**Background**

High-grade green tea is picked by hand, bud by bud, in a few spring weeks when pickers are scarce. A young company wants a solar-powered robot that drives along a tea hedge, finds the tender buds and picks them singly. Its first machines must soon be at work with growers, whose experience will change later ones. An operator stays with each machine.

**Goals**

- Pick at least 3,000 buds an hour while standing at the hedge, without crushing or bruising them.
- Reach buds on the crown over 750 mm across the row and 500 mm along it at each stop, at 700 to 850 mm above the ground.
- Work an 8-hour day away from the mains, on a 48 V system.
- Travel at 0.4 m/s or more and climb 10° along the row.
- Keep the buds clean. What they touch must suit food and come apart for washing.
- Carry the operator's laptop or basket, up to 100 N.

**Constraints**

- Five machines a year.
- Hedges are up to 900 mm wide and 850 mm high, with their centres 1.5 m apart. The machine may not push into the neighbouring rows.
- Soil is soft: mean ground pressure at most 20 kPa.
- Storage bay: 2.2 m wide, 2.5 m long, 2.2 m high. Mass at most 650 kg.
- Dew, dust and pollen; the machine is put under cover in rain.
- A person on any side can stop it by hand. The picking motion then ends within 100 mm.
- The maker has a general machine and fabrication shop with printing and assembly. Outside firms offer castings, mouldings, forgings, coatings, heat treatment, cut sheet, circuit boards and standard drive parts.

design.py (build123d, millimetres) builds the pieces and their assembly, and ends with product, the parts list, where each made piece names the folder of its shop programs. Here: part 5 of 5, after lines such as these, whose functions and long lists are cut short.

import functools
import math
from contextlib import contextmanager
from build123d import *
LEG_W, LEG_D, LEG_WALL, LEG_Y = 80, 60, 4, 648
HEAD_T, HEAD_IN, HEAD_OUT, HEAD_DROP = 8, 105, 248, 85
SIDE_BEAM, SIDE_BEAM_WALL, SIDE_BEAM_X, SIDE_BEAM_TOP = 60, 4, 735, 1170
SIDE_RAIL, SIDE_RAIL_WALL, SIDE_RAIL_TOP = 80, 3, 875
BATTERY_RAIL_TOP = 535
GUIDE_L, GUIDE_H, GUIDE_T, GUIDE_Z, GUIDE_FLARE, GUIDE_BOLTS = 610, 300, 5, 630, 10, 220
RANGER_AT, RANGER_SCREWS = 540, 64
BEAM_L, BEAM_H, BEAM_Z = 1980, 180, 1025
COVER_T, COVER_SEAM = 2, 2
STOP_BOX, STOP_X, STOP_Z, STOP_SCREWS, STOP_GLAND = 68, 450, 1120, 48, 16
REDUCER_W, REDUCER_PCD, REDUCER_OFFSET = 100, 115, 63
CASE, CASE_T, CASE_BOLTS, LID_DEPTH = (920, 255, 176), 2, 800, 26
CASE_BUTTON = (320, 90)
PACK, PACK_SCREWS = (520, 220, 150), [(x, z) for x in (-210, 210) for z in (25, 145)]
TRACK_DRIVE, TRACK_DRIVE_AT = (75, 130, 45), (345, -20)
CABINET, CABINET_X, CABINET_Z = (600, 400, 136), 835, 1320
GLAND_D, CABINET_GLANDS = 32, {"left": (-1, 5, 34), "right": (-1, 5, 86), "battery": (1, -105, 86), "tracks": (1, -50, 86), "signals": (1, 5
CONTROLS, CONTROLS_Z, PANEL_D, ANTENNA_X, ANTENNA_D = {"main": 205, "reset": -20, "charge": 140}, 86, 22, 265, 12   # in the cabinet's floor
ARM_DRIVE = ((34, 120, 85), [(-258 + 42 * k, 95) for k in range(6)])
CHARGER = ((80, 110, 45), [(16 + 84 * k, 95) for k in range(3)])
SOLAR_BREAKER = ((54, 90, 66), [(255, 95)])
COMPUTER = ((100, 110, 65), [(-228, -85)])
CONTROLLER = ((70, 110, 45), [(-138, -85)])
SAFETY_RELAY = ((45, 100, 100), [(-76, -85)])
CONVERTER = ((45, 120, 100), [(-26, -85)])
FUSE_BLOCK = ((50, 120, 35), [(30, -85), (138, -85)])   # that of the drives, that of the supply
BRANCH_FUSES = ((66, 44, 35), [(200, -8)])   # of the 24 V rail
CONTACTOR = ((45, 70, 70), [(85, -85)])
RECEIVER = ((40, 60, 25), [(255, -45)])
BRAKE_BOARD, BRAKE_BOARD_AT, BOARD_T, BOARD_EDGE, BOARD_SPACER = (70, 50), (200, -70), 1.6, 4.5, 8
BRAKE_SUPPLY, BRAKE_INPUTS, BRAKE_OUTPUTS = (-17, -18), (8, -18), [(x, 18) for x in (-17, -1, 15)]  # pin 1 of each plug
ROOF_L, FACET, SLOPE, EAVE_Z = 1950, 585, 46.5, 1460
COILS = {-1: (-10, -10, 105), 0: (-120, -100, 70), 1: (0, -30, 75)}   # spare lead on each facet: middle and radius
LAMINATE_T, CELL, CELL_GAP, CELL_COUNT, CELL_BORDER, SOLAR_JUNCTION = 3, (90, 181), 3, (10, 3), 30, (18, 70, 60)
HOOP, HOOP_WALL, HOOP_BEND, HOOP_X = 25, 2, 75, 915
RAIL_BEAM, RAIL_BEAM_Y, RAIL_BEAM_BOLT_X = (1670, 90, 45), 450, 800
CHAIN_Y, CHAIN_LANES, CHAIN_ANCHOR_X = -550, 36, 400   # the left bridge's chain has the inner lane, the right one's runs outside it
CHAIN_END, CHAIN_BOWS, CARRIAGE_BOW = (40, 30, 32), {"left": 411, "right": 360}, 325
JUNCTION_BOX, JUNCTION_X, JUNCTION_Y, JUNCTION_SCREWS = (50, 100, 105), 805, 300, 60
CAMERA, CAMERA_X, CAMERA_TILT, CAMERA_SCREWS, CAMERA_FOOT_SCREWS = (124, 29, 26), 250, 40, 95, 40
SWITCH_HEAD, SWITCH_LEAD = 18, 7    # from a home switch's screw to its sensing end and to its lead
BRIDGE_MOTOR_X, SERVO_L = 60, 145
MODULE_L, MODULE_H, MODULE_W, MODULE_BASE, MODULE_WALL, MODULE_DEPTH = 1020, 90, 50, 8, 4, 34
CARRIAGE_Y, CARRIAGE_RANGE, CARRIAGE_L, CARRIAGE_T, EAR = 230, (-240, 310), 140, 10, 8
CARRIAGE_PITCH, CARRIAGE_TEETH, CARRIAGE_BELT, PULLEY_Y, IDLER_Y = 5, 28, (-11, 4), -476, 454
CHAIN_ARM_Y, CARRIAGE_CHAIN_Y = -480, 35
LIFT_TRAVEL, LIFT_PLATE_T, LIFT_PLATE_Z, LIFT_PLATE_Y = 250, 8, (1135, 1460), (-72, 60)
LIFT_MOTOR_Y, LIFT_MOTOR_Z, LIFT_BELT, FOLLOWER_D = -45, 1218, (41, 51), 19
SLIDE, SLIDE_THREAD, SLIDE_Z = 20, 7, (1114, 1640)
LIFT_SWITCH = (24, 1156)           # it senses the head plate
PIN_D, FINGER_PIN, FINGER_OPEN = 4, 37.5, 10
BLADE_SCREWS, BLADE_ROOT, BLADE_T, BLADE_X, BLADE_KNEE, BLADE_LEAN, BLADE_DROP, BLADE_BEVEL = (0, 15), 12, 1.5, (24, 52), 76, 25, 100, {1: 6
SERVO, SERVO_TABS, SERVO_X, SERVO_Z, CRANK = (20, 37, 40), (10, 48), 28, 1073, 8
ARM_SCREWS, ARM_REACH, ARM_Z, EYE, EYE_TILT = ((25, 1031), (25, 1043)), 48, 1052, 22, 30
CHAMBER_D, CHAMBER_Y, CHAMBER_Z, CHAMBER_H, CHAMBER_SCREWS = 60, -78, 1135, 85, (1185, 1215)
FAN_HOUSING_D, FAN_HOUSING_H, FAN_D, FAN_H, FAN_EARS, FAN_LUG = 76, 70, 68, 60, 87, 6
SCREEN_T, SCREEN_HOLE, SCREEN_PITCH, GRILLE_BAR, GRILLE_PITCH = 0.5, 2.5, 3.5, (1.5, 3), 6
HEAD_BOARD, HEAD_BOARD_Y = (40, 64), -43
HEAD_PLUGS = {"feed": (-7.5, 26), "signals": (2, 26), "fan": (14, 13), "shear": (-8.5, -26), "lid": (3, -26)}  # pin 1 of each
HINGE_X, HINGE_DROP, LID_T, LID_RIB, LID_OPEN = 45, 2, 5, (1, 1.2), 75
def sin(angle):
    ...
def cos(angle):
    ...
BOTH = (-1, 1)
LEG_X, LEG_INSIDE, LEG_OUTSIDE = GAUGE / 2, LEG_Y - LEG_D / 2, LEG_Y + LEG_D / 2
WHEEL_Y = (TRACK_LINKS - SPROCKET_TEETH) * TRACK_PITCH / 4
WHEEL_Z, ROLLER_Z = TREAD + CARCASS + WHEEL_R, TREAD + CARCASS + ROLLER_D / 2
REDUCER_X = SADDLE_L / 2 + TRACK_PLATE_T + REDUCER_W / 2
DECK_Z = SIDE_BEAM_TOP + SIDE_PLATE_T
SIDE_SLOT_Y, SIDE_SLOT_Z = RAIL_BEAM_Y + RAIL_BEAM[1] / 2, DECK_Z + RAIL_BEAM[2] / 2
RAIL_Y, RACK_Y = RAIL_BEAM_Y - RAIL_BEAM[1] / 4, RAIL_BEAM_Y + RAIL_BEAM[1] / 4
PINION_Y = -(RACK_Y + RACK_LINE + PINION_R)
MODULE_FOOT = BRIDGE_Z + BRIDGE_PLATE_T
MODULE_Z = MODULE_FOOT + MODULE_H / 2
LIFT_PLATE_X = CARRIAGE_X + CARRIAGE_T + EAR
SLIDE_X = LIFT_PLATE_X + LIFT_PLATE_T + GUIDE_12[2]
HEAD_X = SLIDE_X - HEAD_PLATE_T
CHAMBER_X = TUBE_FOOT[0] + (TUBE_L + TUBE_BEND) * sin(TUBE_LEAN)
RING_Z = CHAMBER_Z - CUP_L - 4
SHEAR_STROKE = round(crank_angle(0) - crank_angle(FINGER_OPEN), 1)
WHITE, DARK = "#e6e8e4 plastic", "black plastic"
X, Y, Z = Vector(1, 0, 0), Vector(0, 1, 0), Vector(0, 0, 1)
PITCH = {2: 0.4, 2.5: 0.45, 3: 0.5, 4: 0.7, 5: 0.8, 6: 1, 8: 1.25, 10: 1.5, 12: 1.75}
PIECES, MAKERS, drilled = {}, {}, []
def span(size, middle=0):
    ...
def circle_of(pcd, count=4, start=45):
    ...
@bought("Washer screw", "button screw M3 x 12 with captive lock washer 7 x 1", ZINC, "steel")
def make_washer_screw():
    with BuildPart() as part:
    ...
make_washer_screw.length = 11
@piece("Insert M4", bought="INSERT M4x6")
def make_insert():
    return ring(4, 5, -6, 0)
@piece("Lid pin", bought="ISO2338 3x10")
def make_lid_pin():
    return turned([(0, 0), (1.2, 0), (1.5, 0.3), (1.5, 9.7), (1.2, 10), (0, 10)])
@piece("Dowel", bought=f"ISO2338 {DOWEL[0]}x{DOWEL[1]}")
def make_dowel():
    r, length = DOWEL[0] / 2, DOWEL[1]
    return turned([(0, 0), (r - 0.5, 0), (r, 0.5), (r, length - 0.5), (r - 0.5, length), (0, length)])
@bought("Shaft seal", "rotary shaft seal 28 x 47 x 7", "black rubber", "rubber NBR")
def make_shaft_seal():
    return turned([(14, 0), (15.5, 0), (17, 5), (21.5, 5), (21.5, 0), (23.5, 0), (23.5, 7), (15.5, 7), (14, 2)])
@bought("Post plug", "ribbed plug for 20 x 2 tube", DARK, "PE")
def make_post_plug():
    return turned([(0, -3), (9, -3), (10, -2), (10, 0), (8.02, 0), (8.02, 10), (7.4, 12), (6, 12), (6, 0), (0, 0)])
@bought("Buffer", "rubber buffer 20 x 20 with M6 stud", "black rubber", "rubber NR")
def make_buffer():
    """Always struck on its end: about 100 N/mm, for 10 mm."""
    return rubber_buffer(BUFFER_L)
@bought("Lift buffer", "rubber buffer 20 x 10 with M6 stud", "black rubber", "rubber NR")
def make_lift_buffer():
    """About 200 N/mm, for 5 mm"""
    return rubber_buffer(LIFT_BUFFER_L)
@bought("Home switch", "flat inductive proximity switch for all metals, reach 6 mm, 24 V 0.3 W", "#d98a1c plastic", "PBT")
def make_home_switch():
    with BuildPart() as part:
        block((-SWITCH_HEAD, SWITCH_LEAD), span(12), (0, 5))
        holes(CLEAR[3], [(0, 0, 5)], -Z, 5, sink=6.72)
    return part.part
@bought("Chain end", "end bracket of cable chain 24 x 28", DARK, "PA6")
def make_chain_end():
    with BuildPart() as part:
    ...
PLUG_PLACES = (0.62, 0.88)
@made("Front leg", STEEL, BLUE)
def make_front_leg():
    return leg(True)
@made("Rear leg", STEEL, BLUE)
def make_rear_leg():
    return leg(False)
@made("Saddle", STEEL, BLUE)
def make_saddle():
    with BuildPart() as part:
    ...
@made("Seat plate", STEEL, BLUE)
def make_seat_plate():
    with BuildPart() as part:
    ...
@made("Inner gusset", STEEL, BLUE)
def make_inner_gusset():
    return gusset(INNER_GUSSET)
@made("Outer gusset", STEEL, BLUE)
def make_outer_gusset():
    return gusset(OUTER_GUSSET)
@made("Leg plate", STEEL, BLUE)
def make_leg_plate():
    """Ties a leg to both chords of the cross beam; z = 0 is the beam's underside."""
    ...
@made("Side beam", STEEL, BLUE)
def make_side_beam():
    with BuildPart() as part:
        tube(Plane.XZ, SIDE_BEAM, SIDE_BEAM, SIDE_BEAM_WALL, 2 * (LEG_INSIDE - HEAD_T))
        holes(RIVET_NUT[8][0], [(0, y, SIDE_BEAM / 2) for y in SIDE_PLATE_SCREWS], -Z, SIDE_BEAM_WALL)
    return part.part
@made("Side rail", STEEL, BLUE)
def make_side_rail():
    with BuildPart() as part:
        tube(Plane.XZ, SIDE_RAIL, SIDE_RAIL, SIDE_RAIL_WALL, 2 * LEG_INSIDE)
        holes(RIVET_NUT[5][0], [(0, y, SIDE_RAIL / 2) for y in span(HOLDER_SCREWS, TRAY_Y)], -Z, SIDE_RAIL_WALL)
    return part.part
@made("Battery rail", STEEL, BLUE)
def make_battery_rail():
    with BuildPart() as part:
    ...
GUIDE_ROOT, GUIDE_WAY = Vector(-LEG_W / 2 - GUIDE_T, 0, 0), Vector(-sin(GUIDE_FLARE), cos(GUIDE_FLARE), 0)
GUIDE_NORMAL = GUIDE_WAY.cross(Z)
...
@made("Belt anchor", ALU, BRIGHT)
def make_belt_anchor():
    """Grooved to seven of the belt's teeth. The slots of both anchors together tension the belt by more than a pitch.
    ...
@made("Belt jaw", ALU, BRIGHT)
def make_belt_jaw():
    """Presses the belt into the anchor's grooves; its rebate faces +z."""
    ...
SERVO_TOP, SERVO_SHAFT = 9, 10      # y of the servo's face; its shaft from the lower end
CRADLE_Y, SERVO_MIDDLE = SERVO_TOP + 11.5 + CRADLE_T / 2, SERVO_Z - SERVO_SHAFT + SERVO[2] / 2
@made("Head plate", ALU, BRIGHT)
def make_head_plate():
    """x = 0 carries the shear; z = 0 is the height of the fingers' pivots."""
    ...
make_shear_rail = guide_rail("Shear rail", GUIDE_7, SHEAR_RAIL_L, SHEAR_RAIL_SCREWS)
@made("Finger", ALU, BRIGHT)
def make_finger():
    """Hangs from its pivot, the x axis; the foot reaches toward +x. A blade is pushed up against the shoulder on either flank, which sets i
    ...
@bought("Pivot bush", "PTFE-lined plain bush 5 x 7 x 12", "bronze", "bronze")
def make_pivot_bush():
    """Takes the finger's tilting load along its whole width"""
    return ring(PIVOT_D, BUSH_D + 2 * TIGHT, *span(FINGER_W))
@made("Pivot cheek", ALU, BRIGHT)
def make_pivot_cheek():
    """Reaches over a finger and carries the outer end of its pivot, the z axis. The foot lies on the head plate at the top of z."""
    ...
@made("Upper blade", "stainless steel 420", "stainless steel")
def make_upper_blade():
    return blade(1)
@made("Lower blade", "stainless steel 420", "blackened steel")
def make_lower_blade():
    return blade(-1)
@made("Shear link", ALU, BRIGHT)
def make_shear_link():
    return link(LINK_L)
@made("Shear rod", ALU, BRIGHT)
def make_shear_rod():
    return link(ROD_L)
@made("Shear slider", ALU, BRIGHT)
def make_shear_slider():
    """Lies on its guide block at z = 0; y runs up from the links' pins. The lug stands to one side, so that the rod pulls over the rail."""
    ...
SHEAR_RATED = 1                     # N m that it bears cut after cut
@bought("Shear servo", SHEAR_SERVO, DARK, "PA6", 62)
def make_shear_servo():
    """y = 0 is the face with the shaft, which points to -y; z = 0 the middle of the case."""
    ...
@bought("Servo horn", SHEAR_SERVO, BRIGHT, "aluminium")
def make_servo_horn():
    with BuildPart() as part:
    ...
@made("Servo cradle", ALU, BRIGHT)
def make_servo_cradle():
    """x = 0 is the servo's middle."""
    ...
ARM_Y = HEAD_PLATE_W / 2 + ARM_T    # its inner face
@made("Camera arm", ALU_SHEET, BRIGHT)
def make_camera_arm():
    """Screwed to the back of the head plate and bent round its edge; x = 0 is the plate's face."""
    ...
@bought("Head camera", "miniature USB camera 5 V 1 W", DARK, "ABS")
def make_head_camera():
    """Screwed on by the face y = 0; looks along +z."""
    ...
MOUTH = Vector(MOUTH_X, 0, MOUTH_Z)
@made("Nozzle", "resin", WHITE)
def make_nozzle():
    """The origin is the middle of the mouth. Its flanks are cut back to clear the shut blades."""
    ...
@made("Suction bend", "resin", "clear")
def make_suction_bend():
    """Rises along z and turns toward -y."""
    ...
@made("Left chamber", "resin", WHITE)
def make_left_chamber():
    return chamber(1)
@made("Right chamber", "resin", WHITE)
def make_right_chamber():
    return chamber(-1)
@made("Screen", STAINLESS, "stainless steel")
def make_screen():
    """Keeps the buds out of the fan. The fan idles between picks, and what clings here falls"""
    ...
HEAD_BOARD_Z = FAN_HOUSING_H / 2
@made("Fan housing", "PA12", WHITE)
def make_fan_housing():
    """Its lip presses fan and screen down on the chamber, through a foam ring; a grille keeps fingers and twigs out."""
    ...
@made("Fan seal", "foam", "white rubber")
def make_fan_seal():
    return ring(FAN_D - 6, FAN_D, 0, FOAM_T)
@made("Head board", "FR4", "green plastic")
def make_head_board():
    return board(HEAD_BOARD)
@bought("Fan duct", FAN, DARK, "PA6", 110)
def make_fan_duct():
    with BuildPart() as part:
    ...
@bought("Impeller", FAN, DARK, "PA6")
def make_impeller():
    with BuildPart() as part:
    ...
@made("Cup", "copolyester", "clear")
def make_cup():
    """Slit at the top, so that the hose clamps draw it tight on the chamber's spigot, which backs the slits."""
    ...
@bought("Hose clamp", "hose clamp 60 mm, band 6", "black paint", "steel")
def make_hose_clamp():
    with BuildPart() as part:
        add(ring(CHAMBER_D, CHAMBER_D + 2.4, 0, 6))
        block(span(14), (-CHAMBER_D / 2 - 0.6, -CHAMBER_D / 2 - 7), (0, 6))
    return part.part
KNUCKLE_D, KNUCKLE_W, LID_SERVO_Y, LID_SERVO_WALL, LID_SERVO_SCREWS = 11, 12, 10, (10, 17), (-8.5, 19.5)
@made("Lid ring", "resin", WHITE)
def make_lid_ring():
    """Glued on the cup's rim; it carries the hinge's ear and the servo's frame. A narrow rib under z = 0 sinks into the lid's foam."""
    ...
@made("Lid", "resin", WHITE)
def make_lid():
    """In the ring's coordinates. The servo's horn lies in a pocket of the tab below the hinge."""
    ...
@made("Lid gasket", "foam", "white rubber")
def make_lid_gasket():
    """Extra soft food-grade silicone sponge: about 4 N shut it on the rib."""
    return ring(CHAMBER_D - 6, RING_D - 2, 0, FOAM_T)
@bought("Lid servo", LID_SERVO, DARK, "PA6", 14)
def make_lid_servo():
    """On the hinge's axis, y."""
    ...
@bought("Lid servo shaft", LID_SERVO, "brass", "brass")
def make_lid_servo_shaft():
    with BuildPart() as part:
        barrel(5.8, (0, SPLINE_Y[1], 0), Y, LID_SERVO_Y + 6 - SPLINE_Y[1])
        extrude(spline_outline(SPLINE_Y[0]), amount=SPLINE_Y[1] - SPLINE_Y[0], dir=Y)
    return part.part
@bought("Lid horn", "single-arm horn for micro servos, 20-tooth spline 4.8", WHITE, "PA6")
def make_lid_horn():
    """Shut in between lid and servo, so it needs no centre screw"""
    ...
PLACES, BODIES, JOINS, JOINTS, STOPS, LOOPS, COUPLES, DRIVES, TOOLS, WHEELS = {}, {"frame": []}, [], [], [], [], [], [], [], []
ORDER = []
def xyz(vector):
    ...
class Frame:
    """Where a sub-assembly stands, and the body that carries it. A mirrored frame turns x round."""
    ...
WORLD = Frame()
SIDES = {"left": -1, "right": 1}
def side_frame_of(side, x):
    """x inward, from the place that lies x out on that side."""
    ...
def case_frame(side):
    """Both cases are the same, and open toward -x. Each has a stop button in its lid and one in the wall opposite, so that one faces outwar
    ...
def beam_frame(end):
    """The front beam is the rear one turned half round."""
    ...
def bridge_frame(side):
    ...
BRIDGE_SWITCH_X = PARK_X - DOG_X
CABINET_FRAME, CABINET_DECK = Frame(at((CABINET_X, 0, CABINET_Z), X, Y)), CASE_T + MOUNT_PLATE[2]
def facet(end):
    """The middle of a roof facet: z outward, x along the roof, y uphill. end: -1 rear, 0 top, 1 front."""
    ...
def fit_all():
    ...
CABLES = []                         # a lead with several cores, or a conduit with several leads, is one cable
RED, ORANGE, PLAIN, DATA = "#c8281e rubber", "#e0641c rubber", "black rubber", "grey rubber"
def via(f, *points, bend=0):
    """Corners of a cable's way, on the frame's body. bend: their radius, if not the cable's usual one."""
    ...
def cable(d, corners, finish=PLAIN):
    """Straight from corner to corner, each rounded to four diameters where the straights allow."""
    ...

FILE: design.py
def terminal(size, place, deck, aside=0):
    """The top of a cased unit's row of terminals."""
    return Vector(place[0] + aside, place[1] + 13 - size[1] / 2, deck + size[2])


def plugs(size, top, length):
    """A servo motor's power and encoder plugs: how far from the flange, how far from the axis, and the lead's diameter."""
    return [(top + place * length, size / 2 + 10, d) for place, d in zip(PLUG_PLACES, (7, 5))]


JUNCTION_BOTTOM = SIDE_BEAM_TOP - JUNCTION_BOX[2]
JUNCTION_ENDS = span(JUNCTION_BOX[1], JUNCTION_Y)
GLAND_MOUTH = CABINET[0] / 2 - 10
BOARD_TOP = Vector(*BRAKE_BOARD_AT, CABINET_DECK + BOARD_SPACER + BOARD_T)


def post(unit, k=0, aside=0, row=0):
    """A terminal of a unit in the cabinet."""
    return terminal(unit[0], unit[1][k], CABINET_DECK, aside) + Y * row


def jumper(d, a, b, level, finish=RED):
    """From terminal to terminal; level: how far from the cabinet's back it passes over the units."""
    cable(d, via(CABINET_FRAME, a, (a.X, a.Y, level), (b.X, b.Y, level), b), finish)


def to_gland(name, *leads):
    """Leads from their terminals to a gland, side by side in its bore."""
    end, y, z = CABINET_GLANDS[name]
    for (d, top, level, finish), (dy, dz) in zip(leads, circle_of(15, len(leads))):
        drop = min(top.X, post(FUSE_BLOCK, 1).X)   # clear of the branch fuse block
        cable(d, via(CABINET_FRAME, top, (top.X, top.Y, level), (drop, y + dy, level), (drop, y + dy, z + dz), (end * GLAND_MOUTH, y + dy, z + dz)), finish)


def from_gland(name, out):
    """The corners of the conduit that carries a gland's leads on, so far out."""
    end, y, z = CABINET_GLANDS[name]
    return via(CABINET_FRAME, (end * GLAND_MOUTH, y, z), (end * (GLAND_MOUTH + out), y, z))


def wire_supply():
    """Each lead has its plus and its minus."""
    f, main = CABINET_FRAME, Vector(CONTROLS["main"], CASE_T + MAIN_SWITCH_L - CABINET[1] / 2, CONTROLS_Z)
    _, y, z = CABINET_GLANDS["battery"]
    outside = from_gland("battery", 130)[1:]
    turn, below = outside[0][1], JUNCTION_BOTTOM - 80
    rise = via(WORLD, (turn.X, turn.Y, below), (JUNCTION_X + 8, JUNCTION_Y + 22, below), (JUNCTION_X + 8, JUNCTION_Y + 22, JUNCTION_BOTTOM))
    cable(18, via(f, main + X * 12, (main.X + 12, y, z)) + outside + rise)   # 25 mm2, from the packs
    for d, start, top in ((6, main - Z * 15, post(FUSE_BLOCK, 1, 18)), (5, main + Z * 15, post(FUSE_BLOCK, 1, -18))):   # from before the switch, and from behind it
        cable(d, via(f, start, (start.X, top.Y, start.Z), (top.X, top.Y, start.Z), top), RED)
    top = post(CONTACTOR, 0, 12)
    cable(14, via(f, main - X * 12, (main.X - 12, top.Y + 10, z), (top.X, top.Y + 10, 128), top), RED)   # 25 mm2
    jumper(14, post(CONTACTOR, 0, -4), post(FUSE_BLOCK, 0, 14), 124)
    for k in range(6):              # 2.5 mm2 to each arm drive, from a fuse of its own
        jumper(5, post(FUSE_BLOCK, 0, 4 * k - 19, 4), post(ARM_DRIVE, k, 8), 117 + 6 * (k % 3))
    to_gland("tracks", *[(9, post(FUSE_BLOCK, 0, aside, -3), 108, RED) for aside in (-14, -2)])   # 6 mm2
    for k in range(3):
        jumper(4, post(SOLAR_BREAKER, 0, 16 * k - 16, -4), post(CHARGER, k, 20), 100 + 5 * k)
        jumper(4, post(CHARGER, k, -20), post(FUSE_BLOCK, 1, 6 * k, 4), 100 + 5 * k)
    socket, top = Vector(CONTROLS["charge"], CONTROL_L - CABINET[1] / 2, CONTROLS_Z), post(FUSE_BLOCK, 1, 2, -4)
    cable(5, via(f, socket, (top.X, top.Y, CONTROLS_Z), top), RED)
    jumper(4, post(FUSE_BLOCK, 1, -10), post(CONVERTER, 0, 14), 133)
    jumper(5, post(CONVERTER, 0, 2), post(BRANCH_FUSES, 0, 18), 130)   # 2.5 mm2
    for k, (unit, aside) in enumerate(((COMPUTER, -24), (CONTROLLER, -17), (SAFETY_RELAY, -10), (RECEIVER, 25))):
        jumper(3, post(BRANCH_FUSES, 0, aside), post(unit), 120 + 4 * k)
    for k, d in enumerate((4, 4, 3)):   # to the safety relay's contacts for the two heads and for the brakes
        jumper(d, post(BRANCH_FUSES, 0, 7 * k - 3), post(SAFETY_RELAY, 0, 10 * k - 10, 4), 124 + 4 * k)

def wire_controls():
    f = CABINET_FRAME
    jumper(3, post(COMPUTER, 0, 30), post(CONTROLLER, 0, -20), 95, DATA)
    jumper(3, post(RECEIVER, 0, -8), post(CONTROLLER, 0, -10), 130, DATA)
    jumper(3, post(RECEIVER, 0, 8), post(SAFETY_RELAY, 0, 16, 4), 126, DATA)   # its stop contact
    jumper(3, post(CONTROLLER, 0, 26), post(ARM_DRIVE, 5, -8), 114, DATA)   # CAN
    jumper(3, post(SAFETY_RELAY, 0, -16, 4), post(ARM_DRIVE, 5, -2), 128, DATA)   # quick stop and safe torque off
    for k in range(5):              # both are looped from drive to drive
        jumper(3, post(ARM_DRIVE, k + 1, -10, 4), post(ARM_DRIVE, k, -2, 4), 108, DATA)
    jumper(3, post(SAFETY_RELAY, 0, 5), BOARD_TOP + BRAKE_SUPPLY, 122)
    jumper(3, post(CONTROLLER, 0, 10), BOARD_TOP + BRAKE_INPUTS, 133, DATA)
    jumper(3, BOARD_TOP + BRAKE_OUTPUTS[0], post(CONTACTOR, 0, -15), 105)
    reset, top = Vector(CONTROLS["reset"], CONTROL_L - CABINET[1] / 2, CONTROLS_Z), post(SAFETY_RELAY, 0, -5)
    cable(3, via(f, reset, reset + Y * 14, (reset.X - 30, top.Y - 30, 128), (top.X, top.Y, 128), top), DATA)
    rod, top = Vector(ANTENNA_X, 12 - CABINET[1] / 2, CONTROLS_Z), post(RECEIVER, 0, 13)
    cable(3, via(f, rod, rod + Y * 40, (top.X, top.Y - 60, 60), (top.X, top.Y, 60), top))
    for half, side in enumerate(SIDES):   # three motors with their encoders; brakes; the head's 24 V; its PWM and the home switches; its camera
        to_gland(side, *[(6, post(ARM_DRIVE, 3 * half + k, 0, -4), 112, PLAIN) for k in range(3)], (3, BOARD_TOP + BRAKE_OUTPUTS[1 + half], 100, RED),
                 (4, post(SAFETY_RELAY, 0, 5 * half - 12, -4), 124, RED), (4, post(CONTROLLER, 0, 6 * half - 28), 104, DATA), (3, post(COMPUTER, 0, 10 * half - 30), 104, DATA))
    # The stop loop; the track drives' quick stop and safe torque off; CAN, range sensors and the bridges' home switches; the two stereo cameras
    to_gland("signals", *[(4, post(SAFETY_RELAY, 0, aside, -4), 124, DATA) for aside in (9, 15)], (5, post(CONTROLLER, 0, 18), 104, DATA), *[(4, post(COMPUTER, 0, aside), 104, DATA) for aside in (12, 20)])
    for name, d, out, z in (("tracks", 18, 160, SIDE_BEAM_TOP - 20), ("signals", 14, 190, SIDE_BEAM_TOP - 42)):
        way = from_gland(name, out)
        turn = way[-1][1]
        cable(d, way + via(WORLD, (turn.X, turn.Y, z), (JUNCTION_X, turn.Y, z), (JUNCTION_X, JUNCTION_ENDS[1], z)))


def wire_roof():
    """The two laminates of a facet lie in series; the spare lead is coiled on the roof."""
    _, height, depth = CABINET_GLANDS["roof"]
    x, y = CELL_BORDER / 2, SOLAR_JUNCTION[2] + SOLAR_JUNCTION[1] / 2
    front, eave = Frame(facet(1)), -FACET / 2
    for k, end in enumerate((-1, 0, 1)):
        f, (cx, cy, r), lane = Frame(facet(end)), COILS[end], 5.5 * k - 5.5
        cable(4, via(f, (x, y - SOLAR_JUNCTION[1], 6), (x, 8, 6), (-x, -8, 6), (-x, SOLAR_JUNCTION[1] - y, 6)))
        turns = [(cx + (r - 0.8 * n) * a, cy + (r - 0.8 * n) * b, 15 + 0.5 * n) for n, (a, b) in enumerate([(-1, 1), (-1, -1), (1, -1), (1, 1)] * 3)]
        way = via(f, (x, y, 6), (x, y + 30, 15)) + via(f, *turns[:10], bend=r)
        if end:
            way += via(f, (0, cy - r - 40, 12), (0, eave + 20, 4), (0, eave - 22, 4), (0, eave - 22, -45), (-end * 120, eave + 25, -45), (-end * (HOOP_X - 60), eave + 25, -45))
        else:
            way += via(f, (cx + r, cy - r, 24), (-8, cy + 40, 24), (-8, 120, 16), (-8, FACET / 2 + 2, 5))
            way += via(front, (6, 130, 5), (6, 100, 28), (6, -160, 28), (6, eave + 20, 4), (6, eave - 22, 4), (6, eave - 22, -51), (-120, eave + 25, -51), (60 - HOOP_X, eave + 25, -51))
        gland_way = Vector(CABINET_X + depth + lane, 0, CABINET_Z + height)
        if end < 0:
            way += via(WORLD, (HOOP_X - 20, -380, 1600), (HOOP_X - 20, 380, 1600))
        top = post(SOLAR_BREAKER, 0, 16 - 16 * k, 4)
        cable(5, way + via(WORLD, gland_way + Y * 440) + via(CABINET_FRAME, (GLAND_MOUTH - 15, height, depth + lane), (top.X, top.Y, 115), top))


def wire_side(side):
    f, c, box = side_frame_of(side, LEG_X), case_frame(side), LEG_X - JUNCTION_X
    drive, socket, beyond = terminal(TRACK_DRIVE, TRACK_DRIVE_AT, CASE_T), PACK[0] / 2 + 18, CASE[0] / 2 + 90
    for k, (up, out, d) in enumerate(plugs(80, 75, 175)):   # tied down the rear leg, in the lee of the motor
        plug, lane = Vector(REDUCER_X, REDUCER_OFFSET - out - WHEEL_Y, WHEEL_Z + up), 8 * k - 4
        inside = via(c, drive + X * 20 * k, (drive.X + 20 * k, drive.Y, CASE_MIDDLE + lane), (400, 0, CASE_MIDDLE + lane), (beyond - 12 * k, 0, CASE_MIDDLE + lane))
        leg, tail = Vector(LEG_W / 2 + 6, 12 * k - LEG_Y, 0), plug - Y * (70 - 30 * k)
        cable(9 if k == 0 else d, inside + via(f, (leg.X + 12, 12 * k + 20 - LEG_INSIDE, BATTERY_RAIL_TOP + 85), leg + Z * BATTERY_RAIL_TOP, leg + Z * 440, tail + Z * 70, tail, plug))

    def to_junction(y, z, aside, entry):
        """Out through the front gland, at that place in its bore, and up into the junction box."""
        x, along = box + entry[0], JUNCTION_Y + entry[1]
        return (via(c, (-405, y, CASE_MIDDLE + z), (-beyond - aside, y, CASE_MIDDLE + z))
                + via(f, (box + 25, beyond + aside, SIDE_RAIL_TOP - 110), (box + 25, beyond + aside, SIDE_RAIL_TOP + 30), (x, along, SIDE_RAIL_TOP + 90), (x, along, JUNCTION_BOTTOM)))
    cable(14, via(c, (-socket, 50, CASE_MIDDLE), (-330, 50, CASE_MIDDLE)) + to_junction(-5, 0, 0, (0, -10)))   # 16 mm2
    supply, control, button = drive - X * 15, drive - X * 30, Vector(*CASE_BUTTON, CASE[2] + 2 * CASE_T - 42)
    cable(9, via(c, supply, (supply.X, supply.Y, 80), (310, 110, 80), (-340, 110, 80)) + to_junction(7, 0, 16, (12, 28)), RED)
    cable(4, via(c, button, button - Z * 25, (250, 110, 113), (-330, 110, 113)) + to_junction(3, 9, -16, (0, -30)))
    wall = Vector(*CASE_BUTTON, 42)   # the wall's button is in series with the lid's; the bow lets the lid come off
    cable(4, via(c, wall, wall + Z * 20, (410, 100, 62), (410, 100, 118), button + X * 5 - Z * 20, button + X * 5))
    cable(4, via(c, control, (control.X, control.Y, 104), (290, 110, 104), (-330, 110, 104)) + to_junction(3, -9, -32, (0, 10)))   # CAN, quick stop and safe torque off
    sensor = Vector(0, LEG_OUTSIDE, GUIDE_Z + 11) + RANGER_SEAT + GUIDE_NORMAL * 6
    root = sensor + Z * 40 - GUIDE_WAY * (RANGER_AT - 22)
    cable(4, via(f, sensor, sensor + Z * 40, root, (root.X, root.Y, SIDE_RAIL_TOP + 40), (box - 12, root.Y, SIDE_RAIL_TOP + 40), (box - 12, JUNCTION_Y + 40, SIDE_RAIL_TOP + 110), (box - 12, JUNCTION_Y + 40, JUNCTION_BOTTOM)))
    cable(8, via(f, *[(box, y, JUNCTION_BOTTOM + 25) for y in span(2 * JUNCTION_ENDS[0])]))
    switch, low = Vector(LEG_X - BRIDGE_SWITCH_X, SIDE_SLOT_Y + 2.5, SIDE_SLOT_Z - SWITCH_LEAD), JUNCTION_BOTTOM + 10
    cable(3, via(f, switch, (switch.X, switch.Y, low - 15), (box - 18, switch.Y, low - 15), (box - 18, JUNCTION_ENDS[1] + 50, low), (box - 18, JUNCTION_ENDS[1], low)))


def wire_cross_beam(end):
    """Conduits tie the two sides and sag between them: in front, one joins the packs and one feeds the left track. The stop box joins the loop at the nearer junction box."""
    f, box, low = beam_frame(end), LEG_Y - JUNCTION_ENDS[1], JUNCTION_BOTTOM + 10
    for k, d in enumerate((18, 14) if end > 0 else (18,)):
        x, lane = JUNCTION_X - 17 * k, LEG_D / 2 + 34 + 18 * k
        half = [(x, box, low + 20), (x, lane, low + 20), (STOP_X - 40, lane, low + 20), (CAMERA_X, lane, BEAM_Z + 5 - 10 * k)]
        cable(d, via(f, *half) + via(f, (0, lane, BEAM_Z - 20 - 20 * k), bend=900) + via(f, *[(-x, y, z) for x, y, z in half[::-1]]))
    lane = LEG_D / 2 + 74
    cable(6, via(f, (STOP_X, -LEG_D / 2 - COVER_T - 15, STOP_Z), (STOP_X, lane, STOP_Z), (STOP_X + 110, lane, low), (JUNCTION_X - 12, lane, low), (JUNCTION_X - 12, box, low)))


def wire_cameras():
    """One conduit runs along the front beam and forks to the inner ends of the two stereo cameras."""
    x, lane, low = JUNCTION_X - 16, LEG_INSIDE - HEAD_T - 8, JUNCTION_BOTTOM + 10
    fork = Vector(CAMERA_X / 2, lane, low)
    cable(14, via(WORLD, (x, JUNCTION_ENDS[1], low), (x, lane, low), fork))
    for side in BOTH:
        eye = Vector(side * (CAMERA_X - CAMERA[0] / 2), RAIL_Y, DECK_Z) + CAMERA_BACK + CAMERA_VIEW * 16
        rise = eye - X * side * 70 - X * 60 * (side > 0)
        cable(12, via(WORLD, fork, (max(rise.X, 0), lane, low), rise, eye))


def cable_chain(d, fixed, start, moving, end, way, bow):
    """A chain leaves both of its end brackets along way; bow: how far beyond the fixed one it turns."""
    mouth = Z * CHAIN_END[2] / 2 + way * CHAIN_END[0]
    low, high = fixed.point(start) + mouth, moving.point(end) + mouth
    turn, world = low + way * bow, Frame(body=fixed.body)
    cable(d, via(world, low, turn, (turn.X, turn.Y, high.Z), bend=(high.Z - low.Z) / 2) + via(world.on(moving.body), high), DARK)


def wire_bridge(side):
    sign, f, half = SIDES[side], bridge_frame(side).on(f"{side} bridge"), CHAIN_END[2] / 2
    c, top = f.on(f"{side} carriage").shifted(Y * CARRIAGE_Y), MODULE_FOOT + MODULE_H
    anchor, arm = Vector(sign * CHAIN_ANCHOR_X, CHAIN_LANE[side], DECK_Z + 2), Vector(TOP_WALL_X, CHAIN_LANE[side], top + 3)
    feed, low = from_gland(side, 108), anchor.Z + half
    x = feed[0][1].X                # the feed dives under the right carriage motor
    cable(22, feed + via(WORLD, (x, 12 - RAIL_BEAM_Y, low), (x - 20, anchor.Y, low), (anchor.X - CHAIN_END[0], anchor.Y, low)))
    cable_chain(28, WORLD, anchor, f, arm, -X, CHAIN_BOWS[side])
    bracket = Vector(TOP_WALL_X, CHAIN_BRACKET_Y, LIFT_PLATE_Z[1])
    cable_chain(22, f, (TOP_WALL_X, CARRIAGE_CHAIN_Y, top), c, bracket, Y, CARRIAGE_BOW)

    def from_arm(y, z):
        return via(f, arm + Vector(sign * CHAIN_END[0], y, z), arm + Vector(-sign * 36, y, z))
    cable(13, from_arm(5, 12) + via(f, (TOP_WALL_X - sign * 20, -480, top + half), (TOP_WALL_X, -400, top + half), (TOP_WALL_X, CARRIAGE_CHAIN_Y + CHAIN_END[0], top + half)))
    for k, (far, out, d) in enumerate(plugs(60, 74, SERVO_L)):
        plug = Vector(BRIDGE_MOTOR_X, PINION_Y + out, MODULE_FOOT + far)
        cable(d, from_arm(5 - 8 * k, 22) + via(f, (5, -510, plug.Z), (5, plug.Y + 50, plug.Z), plug + Y * 50, plug))
    for k, (far, out, d) in enumerate(plugs(60, MODULE_W / 2, SERVO_L)):
        plug = Vector(-far, PULLEY_Y, MODULE_Z + out)
        cable(d, from_arm(-6, 8 + 7 * k) + via(f, (-30, -525, top + 60 + 10 * k), (plug.X, plug.Y, top + 60 + 10 * k), plug), ORANGE if k == 0 else PLAIN)
    back, switch = -MODULE_W / 2, Vector(CARRIAGE_SWITCH[0], CARRIAGE_SWITCH[1] - SWITCH_LEAD, MODULE_FOOT - 2.5)
    down = [(back - 6, switch.Y - 20, z) for z in (top + 3, switch.Z)]
    cable(3, from_arm(-8, 25) + via(f, (back - 6, -500, top + 24), (back - 3, -380, top + 3), *down, switch - Y * 20, switch))

    def from_bracket(x, z):
        return via(c, bracket + Vector(x, CHAIN_END[0], z), bracket + Vector(x, -50, z))
    for k, (far, out, d) in enumerate(plugs(42, 35 - LIFT_PLATE_X, 95)):
        plug = Vector(-far, LIFT_MOTOR_Y + out, LIFT_MOTOR_Z)
        cable(d - 1, from_bracket(-6, 10 + 8 * k) + via(c, (plug.X, -10, top + 50), plug + Y * 30, plug), RED if k == 0 else ORANGE)
    switch = Vector(LIFT_PLATE_X + LIFT_PLATE_T + 2.5, LIFT_SWITCH[0], LIFT_SWITCH[1] + SWITCH_LEAD)
    cable(3, from_bracket(5, 22) + via(c, (switch.X, -5, bracket.Z + 40), (switch.X, switch.Y + 15, bracket.Z + 20), switch + Vector(0, 15, 40), switch + Z * 15, switch))
    wire_head(c.on(f"{side} lift"), *[from_bracket(x, z) + via(c, (20 + out, -150, bracket.Z + 50 + out), bend=70) for x, z, out in ((5, 11, 0), (-1, 26, 6))])


def wire_head(f, feed, usb):
    """The feed and the camera's lead hang in a bow to the top of the slide, and are tied down it; the feed splits to two plugs of the head board."""
    face, shear = SLIDE_X + SLIDE + 5, f.turned((0, 0, 0))
    board = Vector(CHAMBER_X, CHAMBER_Y + HEAD_BOARD_Y - BOARD_T, CHAMBER_Z + CHAMBER_H + HEAD_BOARD_Z)

    def to_board(plug, start, out=22):
        x, z = HEAD_PLUGS[plug]
        x = (x + 2) * (-1 if f.mirrored else 1)
        return via(f, board + Vector(x, -out, start), board + Vector(x, -out, z), board + Vector(x, 0, z))
    cable(7, feed + via(f, (face, -100, SLIDE_Z[1] + 20), (face, 0, SLIDE_Z[1] + 20), bend=50) + via(f, (face, 0, board.Z + 90)) + to_board("feed", 90, 28))
    cable(3, to_board("feed", 75, 28)[:1] + to_board("signals", 52, 28))
    hub = Vector(CHAMBER_X + GRILLE_PITCH / 2, CHAMBER_Y + 5, CHAMBER_Z + CHAMBER_H + SCREEN_T + FAN_H)
    cable(4, via(f, hub, hub + Z * 26) + to_board("fan", 52, 16))
    servo = Vector(SERVO_X, SERVO_TOP + SERVO[1] - 5, SERVO_MIDDLE + SERVO[2] / 2)
    cable(3.5, via(shear, servo, servo + Z * 16) + via(f, (SERVO_X, board.Y, servo.Z + 16)) + to_board("shear", -100, 18))
    eye = Vector(HEAD_X - ARM_REACH, ARM_Y - EYE / 2, ARM_Z)
    back = Vector(-sin(EYE_TILT), 0, cos(EYE_TILT))
    past = [(face + 6, 0, board.Z + 100), board + Vector(-28, -12, 100), board + Vector(-28, -12, -140), (eye.X, board.Y, ARM_Z + 45)]
    cable(3, usb + via(f, (face + 6, -100, SLIDE_Z[1] + 26), (face + 6, 0, SLIDE_Z[1] + 26), bend=50) + via(f, *past) + via(shear, eye + back * 40, eye + back * EYE / 2))
    lid = Vector(CHAMBER_X + HINGE_X, CHAMBER_Y, RING_Z + 4)
    cable(3.5, via(f.turned(lid), Y * (LID_SERVO_Y + 24), Y * 48, (8, 48, 45)) + via(f, lid + Vector(8, -62, 80)) + to_board("lid", -70, 18))


def wire_all():
    wire_supply()
    wire_controls()
    wire_roof()
    wire_cameras()
    for side, sign in SIDES.items():
        wire_side(side)
        wire_cross_beam(sign)
        wire_bridge(side)

def copies(name):
    """Every copy of a piece, in its place; enters the piece in the product's list."""
    make = MAKERS[name]
    solid, facts = make(), dict(make.facts)
    threads = [{"male": h["male"], "d": h["d"], "pitch": h["pitch"] or PITCH[h["d"]], "from": xyz(h["at"]), "to": xyz(h["at"] + h["along"] * h["depth"])} for h in make.holes if h["tap"]]
    PIECES[name] = facts | ({"threads": threads} if threads and "bought" in facts else {})
    return [place * solid for place in PLACES[name]]


if __name__ == "__main__":
    fit_all()
    wire_all()
    assembly = Compound(children=[
        *copies("Battery rail"),  # Battery rail
        *copies("Rear leg"),  # Rear leg
        *copies("Seat plate"),  # Seat plate
        *copies("Saddle"),  # Saddle
        *copies("Inner gusset"),  # Inner gusset
        *copies("Outer gusset"),  # Outer gusset
        *copies("Leg plate"),  # Leg plate
        *copies("Front leg"),  # Front leg
        *copies("Side rail"),  # Side rail
        *copies("Side beam"),  # Side beam
        *copies("Battery case"),  # Battery case
        *copies("Battery lid"),  # Battery lid
        *copies("Track plate"),  # Track plate
        *copies("Bearing housing"),  # Bearing housing
        *copies("Tension block"),  # Tension block
        *copies("Sprocket shaft"),  # Sprocket shaft
        *copies("Sprocket hub"),  # Sprocket hub
        *copies("Sprocket"),  # Sprocket
        *copies("Shaft sleeve"),  # Shaft sleeve
        *copies("Track roller"),  # Track roller
        *copies("Wheel axle"),  # Wheel axle
        *copies("Axle sleeve"),  # Axle sleeve
        *copies("Idler hub"),  # Idler hub
        *copies("Idler disc"),  # Idler disc
        *copies("Branch guide"),  # Branch guide
        *copies("Tray holder"),  # Tray holder
        *copies("Bud tray"),  # Bud tray
        *copies("Bottom chord"),  # Bottom chord
        *copies("Strut"),  # Strut
        *copies("Top chord"),  # Top chord
        *copies("Nut bar"),  # Nut bar
        *copies("Plain cover"),  # Plain cover
        *copies("Stop cover"),  # Stop cover
        *copies("Nameplate"),  # Nameplate
        *copies("Shelf bracket"),  # Shelf bracket
        *copies("Shelf"),  # Shelf
        *copies("Side plate"),  # Side plate
        *copies("Chain tray"),  # Chain tray
        *copies("Rail beam"),  # Rail beam
        *copies("Nut strip"),  # Nut strip
        *copies("Stop block"),  # Stop block
        *copies("Camera bracket"),  # Camera bracket
        *copies("Cabinet"),  # Cabinet
        *copies("Mounting plate"),  # Mounting plate
        *copies("Brake board"),  # Brake board
        *copies("Cabinet upright"),  # Cabinet upright
        *copies("Cabinet door"),  # Cabinet door
        *copies("Module beam"),  # Module beam
        *copies("Buffer post"),  # Buffer post
        *copies("Module bracket"),  # Module bracket
        *copies("Belt idler"),  # Belt idler
        *copies("Belt clamp"),  # Belt clamp
        *copies("Carriage"),  # Carriage
        *copies("Striker"),  # Striker
        *copies("Home flag"),  # Home flag
        *copies("End cap"),  # End cap
        *copies("Module cover"),  # Module cover
        *copies("Chain arm"),  # Chain arm
        *copies("Drive plate"),  # Drive plate
        *copies("End plate"),  # End plate
        *copies("Bridge dog"),  # Bridge dog
        *copies("Bumper bar"),  # Bumper bar
        *copies("Pinion"),  # Pinion
        *copies("Lift slide"),  # Lift slide
        *copies("Head plate"),  # Head plate
        *copies("Shear slider"),  # Shear slider
        *copies("Servo cradle"),  # Servo cradle
        *copies("Shear rod"),  # Shear rod
        *copies("Finger"),  # Finger
        *copies("Upper blade"),  # Upper blade
        *copies("Pivot cheek"),  # Pivot cheek
        *copies("Shear link"),  # Shear link
        *copies("Lower blade"),  # Lower blade
        *copies("Camera arm"),  # Camera arm
        *copies("Nozzle"),  # Nozzle
        *copies("Lift plate"),  # Lift plate
        *copies("Lift stop"),  # Lift stop
        *copies("Lift dog"),  # Lift dog
        *copies("Chain bracket"),  # Chain bracket
        *copies("Belt anchor"),  # Belt anchor
        *copies("Belt jaw"),  # Belt jaw
        *copies("Suction bend"),  # Suction bend
        *copies("Left chamber"),  # Left chamber
        *copies("Screen"),  # Screen
        *copies("Fan seal"),  # Fan seal
        *copies("Fan housing"),  # Fan housing
        *copies("Head board"),  # Head board
        *copies("Cup"),  # Cup
        *copies("Lid ring"),  # Lid ring
        *copies("Lid"),  # Lid
        *copies("Lid gasket"),  # Lid gasket
        *copies("Right chamber"),  # Right chamber
        *copies("Post clamp"),  # Post clamp
        *copies("Roof post"),  # Roof post
        *copies("Hoop"),  # Hoop
        *copies("Purlin"),  # Purlin
        *copies("Post socket"),  # Post socket
        *copies("Rivet nut M8"),  # Rivet nut M8
        *copies("Rivet nut M5"),  # Rivet nut M5
        *copies("Rivet nut M4"),  # Rivet nut M4
        *copies("Track drive"),  # Track drive
        *copies("Cable gland M32"),  # Cable gland M32
        *copies("Ring nut M32"),  # Ring nut M32
        *copies("Battery pack"),  # Battery pack
        *copies("Case seal"),  # Case seal
        *copies("Side stop button"),  # Side stop button
        *copies("Ring nut M22"),  # Ring nut M22
        *copies("Key 8x7x45"),  # Key 8x7x45
        *copies("Key 8x7x50"),  # Key 8x7x50
        *copies("Track reducer"),  # Track reducer
        *copies("Track motor"),  # Track motor
        *copies("Reducer output"),  # Reducer output
        *copies("Shaft seal"),  # Shaft seal
        *copies("Rubber track"),  # Rubber track
        *copies("Range sensor"),  # Range sensor
        *copies("Stop box"),  # Stop box
        *copies("Stop knob"),  # Stop knob
        *copies("Cable gland M16"),  # Cable gland M16
        *copies("Junction box"),  # Junction box
        *copies("Chain end"),  # Chain end
        *copies("Bridge rail"),  # Bridge rail
        *copies("Guide block 15"),  # Guide block 15
        *copies("Slot nut M6"),  # Slot nut M6
        *copies("Rack"),  # Rack
        *copies("Slot nut M8"),  # Slot nut M8
        *copies("Slot nut M3"),  # Slot nut M3
        *copies("Home switch"),  # Home switch
        *copies("Slot nut M5"),  # Slot nut M5
        *copies("Stereo camera"),  # Stereo camera
        *copies("Arm drive"),  # Arm drive
        *copies("Solar charger"),  # Solar charger
        *copies("Solar breaker"),  # Solar breaker
        *copies("Vision computer"),  # Vision computer
        *copies("Motion controller"),  # Motion controller
        *copies("Converter"),  # Converter
        *copies("Safety relay"),  # Safety relay
        *copies("Contactor"),  # Contactor
        *copies("Fuse block"),  # Fuse block
        *copies("Branch fuse block"),  # Branch fuse block
        *copies("Receiver"),  # Receiver
        *copies("Board spacer"),  # Board spacer
        *copies("Antenna"),  # Antenna
        *copies("Ring nut M12"),  # Ring nut M12
        *copies("Main switch"),  # Main switch
        *copies("Reset button"),  # Reset button
        *copies("Charging socket"),  # Charging socket
        *copies("Cabinet seal"),  # Cabinet seal
        *copies("Carriage rail"),  # Carriage rail
        *copies("Buffer"),  # Buffer
        *copies("Carriage motor"),  # Carriage motor
        *copies("Carriage motor shaft"),  # Carriage motor shaft
        *copies("Pulley 28T"),  # Pulley 28T
        *copies("Spacer 8x12x4.5"),  # Spacer 8x12x4.5
        *copies("Spacer 8x12x4"),  # Spacer 8x12x4
        *copies("Carriage belt"),  # Carriage belt
        *copies("Bridge gearhead"),  # Bridge gearhead
        *copies("Bridge motor"),  # Bridge motor
        *copies("Bridge gear shaft"),  # Bridge gear shaft
        *copies("Lift rail"),  # Lift rail
        *copies("Guide block 12"),  # Guide block 12
        *copies("Shear rail"),  # Shear rail
        *copies("Guide block 7"),  # Guide block 7
        *copies("Shear servo"),  # Shear servo
        *copies("Servo horn"),  # Servo horn
        *copies("Shoulder screw 4x4"),  # Shoulder screw 4x4
        *copies("Pivot bush"),  # Pivot bush
        *copies("Shoulder screw 5x16"),  # Shoulder screw 5x16
        *copies("Head camera"),  # Head camera
        *copies("Lift gearhead"),  # Lift gearhead
        *copies("Lift motor"),  # Lift motor
        *copies("Lift gear shaft"),  # Lift gear shaft
        *copies("Pulley 32T"),  # Pulley 32T
        *copies("Roller stud"),  # Roller stud
        *copies("Belt roller"),  # Belt roller
        *copies("Washer screw"),  # Washer screw
        *copies("Lift belt"),  # Lift belt
        *copies("Lift buffer"),  # Lift buffer
        *copies("Fan duct"),  # Fan duct
        *copies("Impeller"),  # Impeller
        *copies("Cable tie 60"),  # Cable tie 60
        *copies("Cable tie 76"),  # Cable tie 76
        *copies("Hose clamp"),  # Hose clamp
        *copies("Lid horn"),  # Lid horn
        *copies("Lid servo"),  # Lid servo
        *copies("Lid servo shaft"),  # Lid servo shaft
        *copies("Post plug"),  # Post plug
        *copies("Solar laminate"),  # Solar laminate
        *copies("Solar cells"),  # Solar cells
        *copies("Solar junction"),  # Solar junction
        *copies("Bearing 608 inner ring"),  # Bearing 608 inner ring
        *copies("Bearing 608 outer ring"),  # Bearing 608 outer ring
        *copies("Bearing 6204 inner ring"),  # Bearing 6204 inner ring
        *copies("Bearing 6204 outer ring"),  # Bearing 6204 outer ring
        *copies("Bearing 6205 inner ring"),  # Bearing 6205 inner ring
        *copies("Bearing 6205 outer ring"),  # Bearing 6205 outer ring
        *copies("Bolt M10x25"),  # Bolt M10x25
        *copies("Bolt M10x90"),  # Bolt M10x90
        *copies("Bolt M8x20"),  # Bolt M8x20
        *copies("Button screw M3x8"),  # Button screw M3x8
        *copies("Button screw M4x10"),  # Button screw M4x10
        *copies("Button screw M4x12"),  # Button screw M4x12
        *copies("Button screw M4x14"),  # Button screw M4x14
        *copies("Button screw M4x8"),  # Button screw M4x8
        *copies("Button screw M5x10"),  # Button screw M5x10
        *copies("Button screw M5x12"),  # Button screw M5x12
        *copies("Button screw M5x16"),  # Button screw M5x16
        *copies("Button screw M6x16"),  # Button screw M6x16
        *copies("Cap screw M10x30"),  # Cap screw M10x30
        *copies("Cap screw M12x25"),  # Cap screw M12x25
        *copies("Cap screw M2x6"),  # Cap screw M2x6
        *copies("Cap screw M3x10"),  # Cap screw M3x10
        *copies("Cap screw M3x14"),  # Cap screw M3x14
        *copies("Cap screw M3x6"),  # Cap screw M3x6
        *copies("Cap screw M3x8"),  # Cap screw M3x8
        *copies("Cap screw M4x10"),  # Cap screw M4x10
        *copies("Cap screw M4x12"),  # Cap screw M4x12
        *copies("Cap screw M4x14"),  # Cap screw M4x14
        *copies("Cap screw M4x16"),  # Cap screw M4x16
        *copies("Cap screw M4x20"),  # Cap screw M4x20
        *copies("Cap screw M4x8"),  # Cap screw M4x8
        *copies("Cap screw M5x12"),  # Cap screw M5x12
        *copies("Cap screw M5x14"),  # Cap screw M5x14
        *copies("Cap screw M5x16"),  # Cap screw M5x16
        *copies("Cap screw M5x18"),  # Cap screw M5x18
        *copies("Cap screw M5x25"),  # Cap screw M5x25
        *copies("Cap screw M5x35"),  # Cap screw M5x35
        *copies("Cap screw M6x12"),  # Cap screw M6x12
        *copies("Cap screw M6x16"),  # Cap screw M6x16
        *copies("Cap screw M6x20"),  # Cap screw M6x20
        *copies("Cap screw M6x30"),  # Cap screw M6x30
        *copies("Cap screw M6x35"),  # Cap screw M6x35
        *copies("Cap screw M8x16"),  # Cap screw M8x16
        *copies("Cap screw M8x20"),  # Cap screw M8x20
        *copies("Cap screw M8x25"),  # Cap screw M8x25
        *copies("Cap screw M8x45"),  # Cap screw M8x45
        *copies("Dowel"),  # Dowel
        *copies("Insert M4"),  # Insert M4
        *copies("Lid pin"),  # Lid pin
        *copies("Lock nut M4"),  # Lock nut M4
        *copies("Lock nut M5"),  # Lock nut M5
        *copies("Lock nut M6"),  # Lock nut M6
        *copies("Lock nut M8"),  # Lock nut M8
        *copies("Nut M10"),  # Nut M10
        *copies("Set screw M4x5"),  # Set screw M4x5
        *copies("Set screw M4x6"),  # Set screw M4x6
        *copies("Sunk screw M3x10"),  # Sunk screw M3x10
        *copies("Sunk screw M3x16"),  # Sunk screw M3x16
        *copies("Sunk screw M5x25"),  # Sunk screw M5x25
        *copies("Sunk screw M6x40"),  # Sunk screw M6x40
        *copies("Tapping screw 2.2x9.5"),  # Tapping screw 2.2x9.5
        *copies("Tapping screw 2.9x13"),  # Tapping screw 2.9x13
        *copies("Tapping screw 2.9x9.5"),  # Tapping screw 2.9x9.5
        *copies("Washer M10"),  # Washer M10
        *copies("Washer M8"),  # Washer M8
    ])

    def over(side, across, along):
        return {f"{side} bridge": across, f"{side} carriage": along}

    def both(joint, value):
        return {f"{side} {joint}": value for side in SIDES}

    product = {
        "name": "Solar tea-picking robot",
        "yearly": 5,
        "pieces": PIECES,
        "bodies": BODIES,
        "joins": JOINS,             # screws in metal without a lock nut are set with medium threadlocker
        "joints": JOINTS,
        "stops": STOPS,
        "loops": LOOPS,
        "couples": COUPLES,
        "rolls": {"along": [0, 1, 0], "wheels": WHEELS, "driven_by": "left track"},
        "drives": DRIVES,
        "tools": TOOLS,
        # Supply rails
        #   48 V battery   two 50 Ah packs in parallel, each with a 60 A fuse and 16 mm2; 25 mm2 on to the main switch. Before the switch, each on a fuse of the supply's
        #          fuse block, only what charges: three 5 A chargers, one to each roof facet (200 W, 36 V) behind the solar breaker, and the socket for an outside
        #          58 V charger. No mains is on board
        #   48 V main   behind the main switch, which parts every load from packs and chargers: the contactor, and the converter on a 15 A fuse
        #   48 V drives   through the 150 A contactor and 25 mm2 to the drives' fuse block; from there a lead of its own to each drive: 15 A and 2.5 mm2
        #          to each of the six arm drives, 40 A and 6 mm2 to each track drive
        #   24 V   15 A converter, 2.5 mm2 to the branch fuse block; from there 3 A and 0.5 mm2 each to computer, controller with its sensors, safety relay and receiver
        #   24 V heads   each from a 5 A branch fuse, on 1 mm2, through an instant contact of the safety relay to its head board: the fan, and 6 V 3 A for shear servo and lid servo
        #   24 V brakes   from a 3 A branch fuse, on 0.5 mm2, through a delayed contact to the brake board
        # Drives, brakes and sensors
        #   track motors (19 A, 45 A peak), their encoders and brakes   track drives, two leads through each case's rear gland; supply and control through the front one
        #   bridge and carriage motors (10 A, 30 A peak), lift motors (3 A, 9 A peak), their encoders   arm drives, through the cable chains
        #   contactor coil; the three brakes of the left arm; those of the right   the brake board's three channels, 1 A each, on 24 V outputs of the controller
        #   home switches, range sensors   controller's inputs; four servos and two fans: six of its 5 V PWM outputs, through the head boards
        #   plugs of the leads at a head board, one kind to each pin-out   24 V in: JST VH, 2 pins; PWM in: PH, 4 pins; fan: XH, 4 pins; servos: XH, 3 pins
        #   those at the brake board, likewise   24 V in: JST VH, 2 pins; inputs: XH, 4 pins; coils: XH, 2 pins
        #   stereo and head cameras   vision computer, through the junction boxes and the cable chains
        # Stop: six buttons and the receiver's stop contact, in a two-channel loop through the junction boxes, open the safety relay. At once it cuts shears, fans
        #   and lids, and all eight drives brake on their quick-stop ramps (a bridge in 0.1 s and 50 mm); 0.5 s later it takes their torque off, drops the contactor
        #   and lets all eight brakes close. The computer keeps running. The reset button sets it again.
        "cables": CABLES,
        "order": ORDER,
        "show": [
            {"move": both("track", -180), "seconds": 1},
            {"move": over("left", 600, -120) | over("right", 330, -380), "seconds": 1},
            {"move": both("lift", 220) | both("fan", 1440), "seconds": 0.6},
            {"move": both("shear", SHEAR_STROKE), "seconds": 0.3},
            {"move": both("lift", 0) | both("fan", 2880), "seconds": 0.6},
            {"move": both("shear", 0) | over("left", 0, -460) | over("right", 0, -460), "seconds": 1},
            {"move": both("lid", LID_OPEN), "seconds": 0.5},
        ],
        "carries": [{"on": ["Shelf-1"], "newtons": 100}],
        "spec": {
            "grams": 550000,
            "volts": 48,
            "run_hours": 8,
            "work": [{"drive": f"{side} shear", "by": "motor", "out": f"{side} upper finger", "travel": FINGER_OPEN - 0.5, "newtons": 2 * 25 * BLADE_DROP, "rated": 1000 * SHEAR_RATED}
                     for side in SIDES],   # 25 N on each of the two edges
            "flows": [{"of": "air", "bar": 0.009, "bore": 2, "in": xyz(head.point(MOUTH + Z * 3)), "out": xyz(head.point((CHAMBER_X + 15, CHAMBER_Y + 15, CHAMBER_Z + CHAMBER_H + FAN_HOUSING_H - 3)))}
                      for head in (bridge_frame(side).shifted(Y * CARRIAGE_Y) for side in SIDES)],
        },
    }
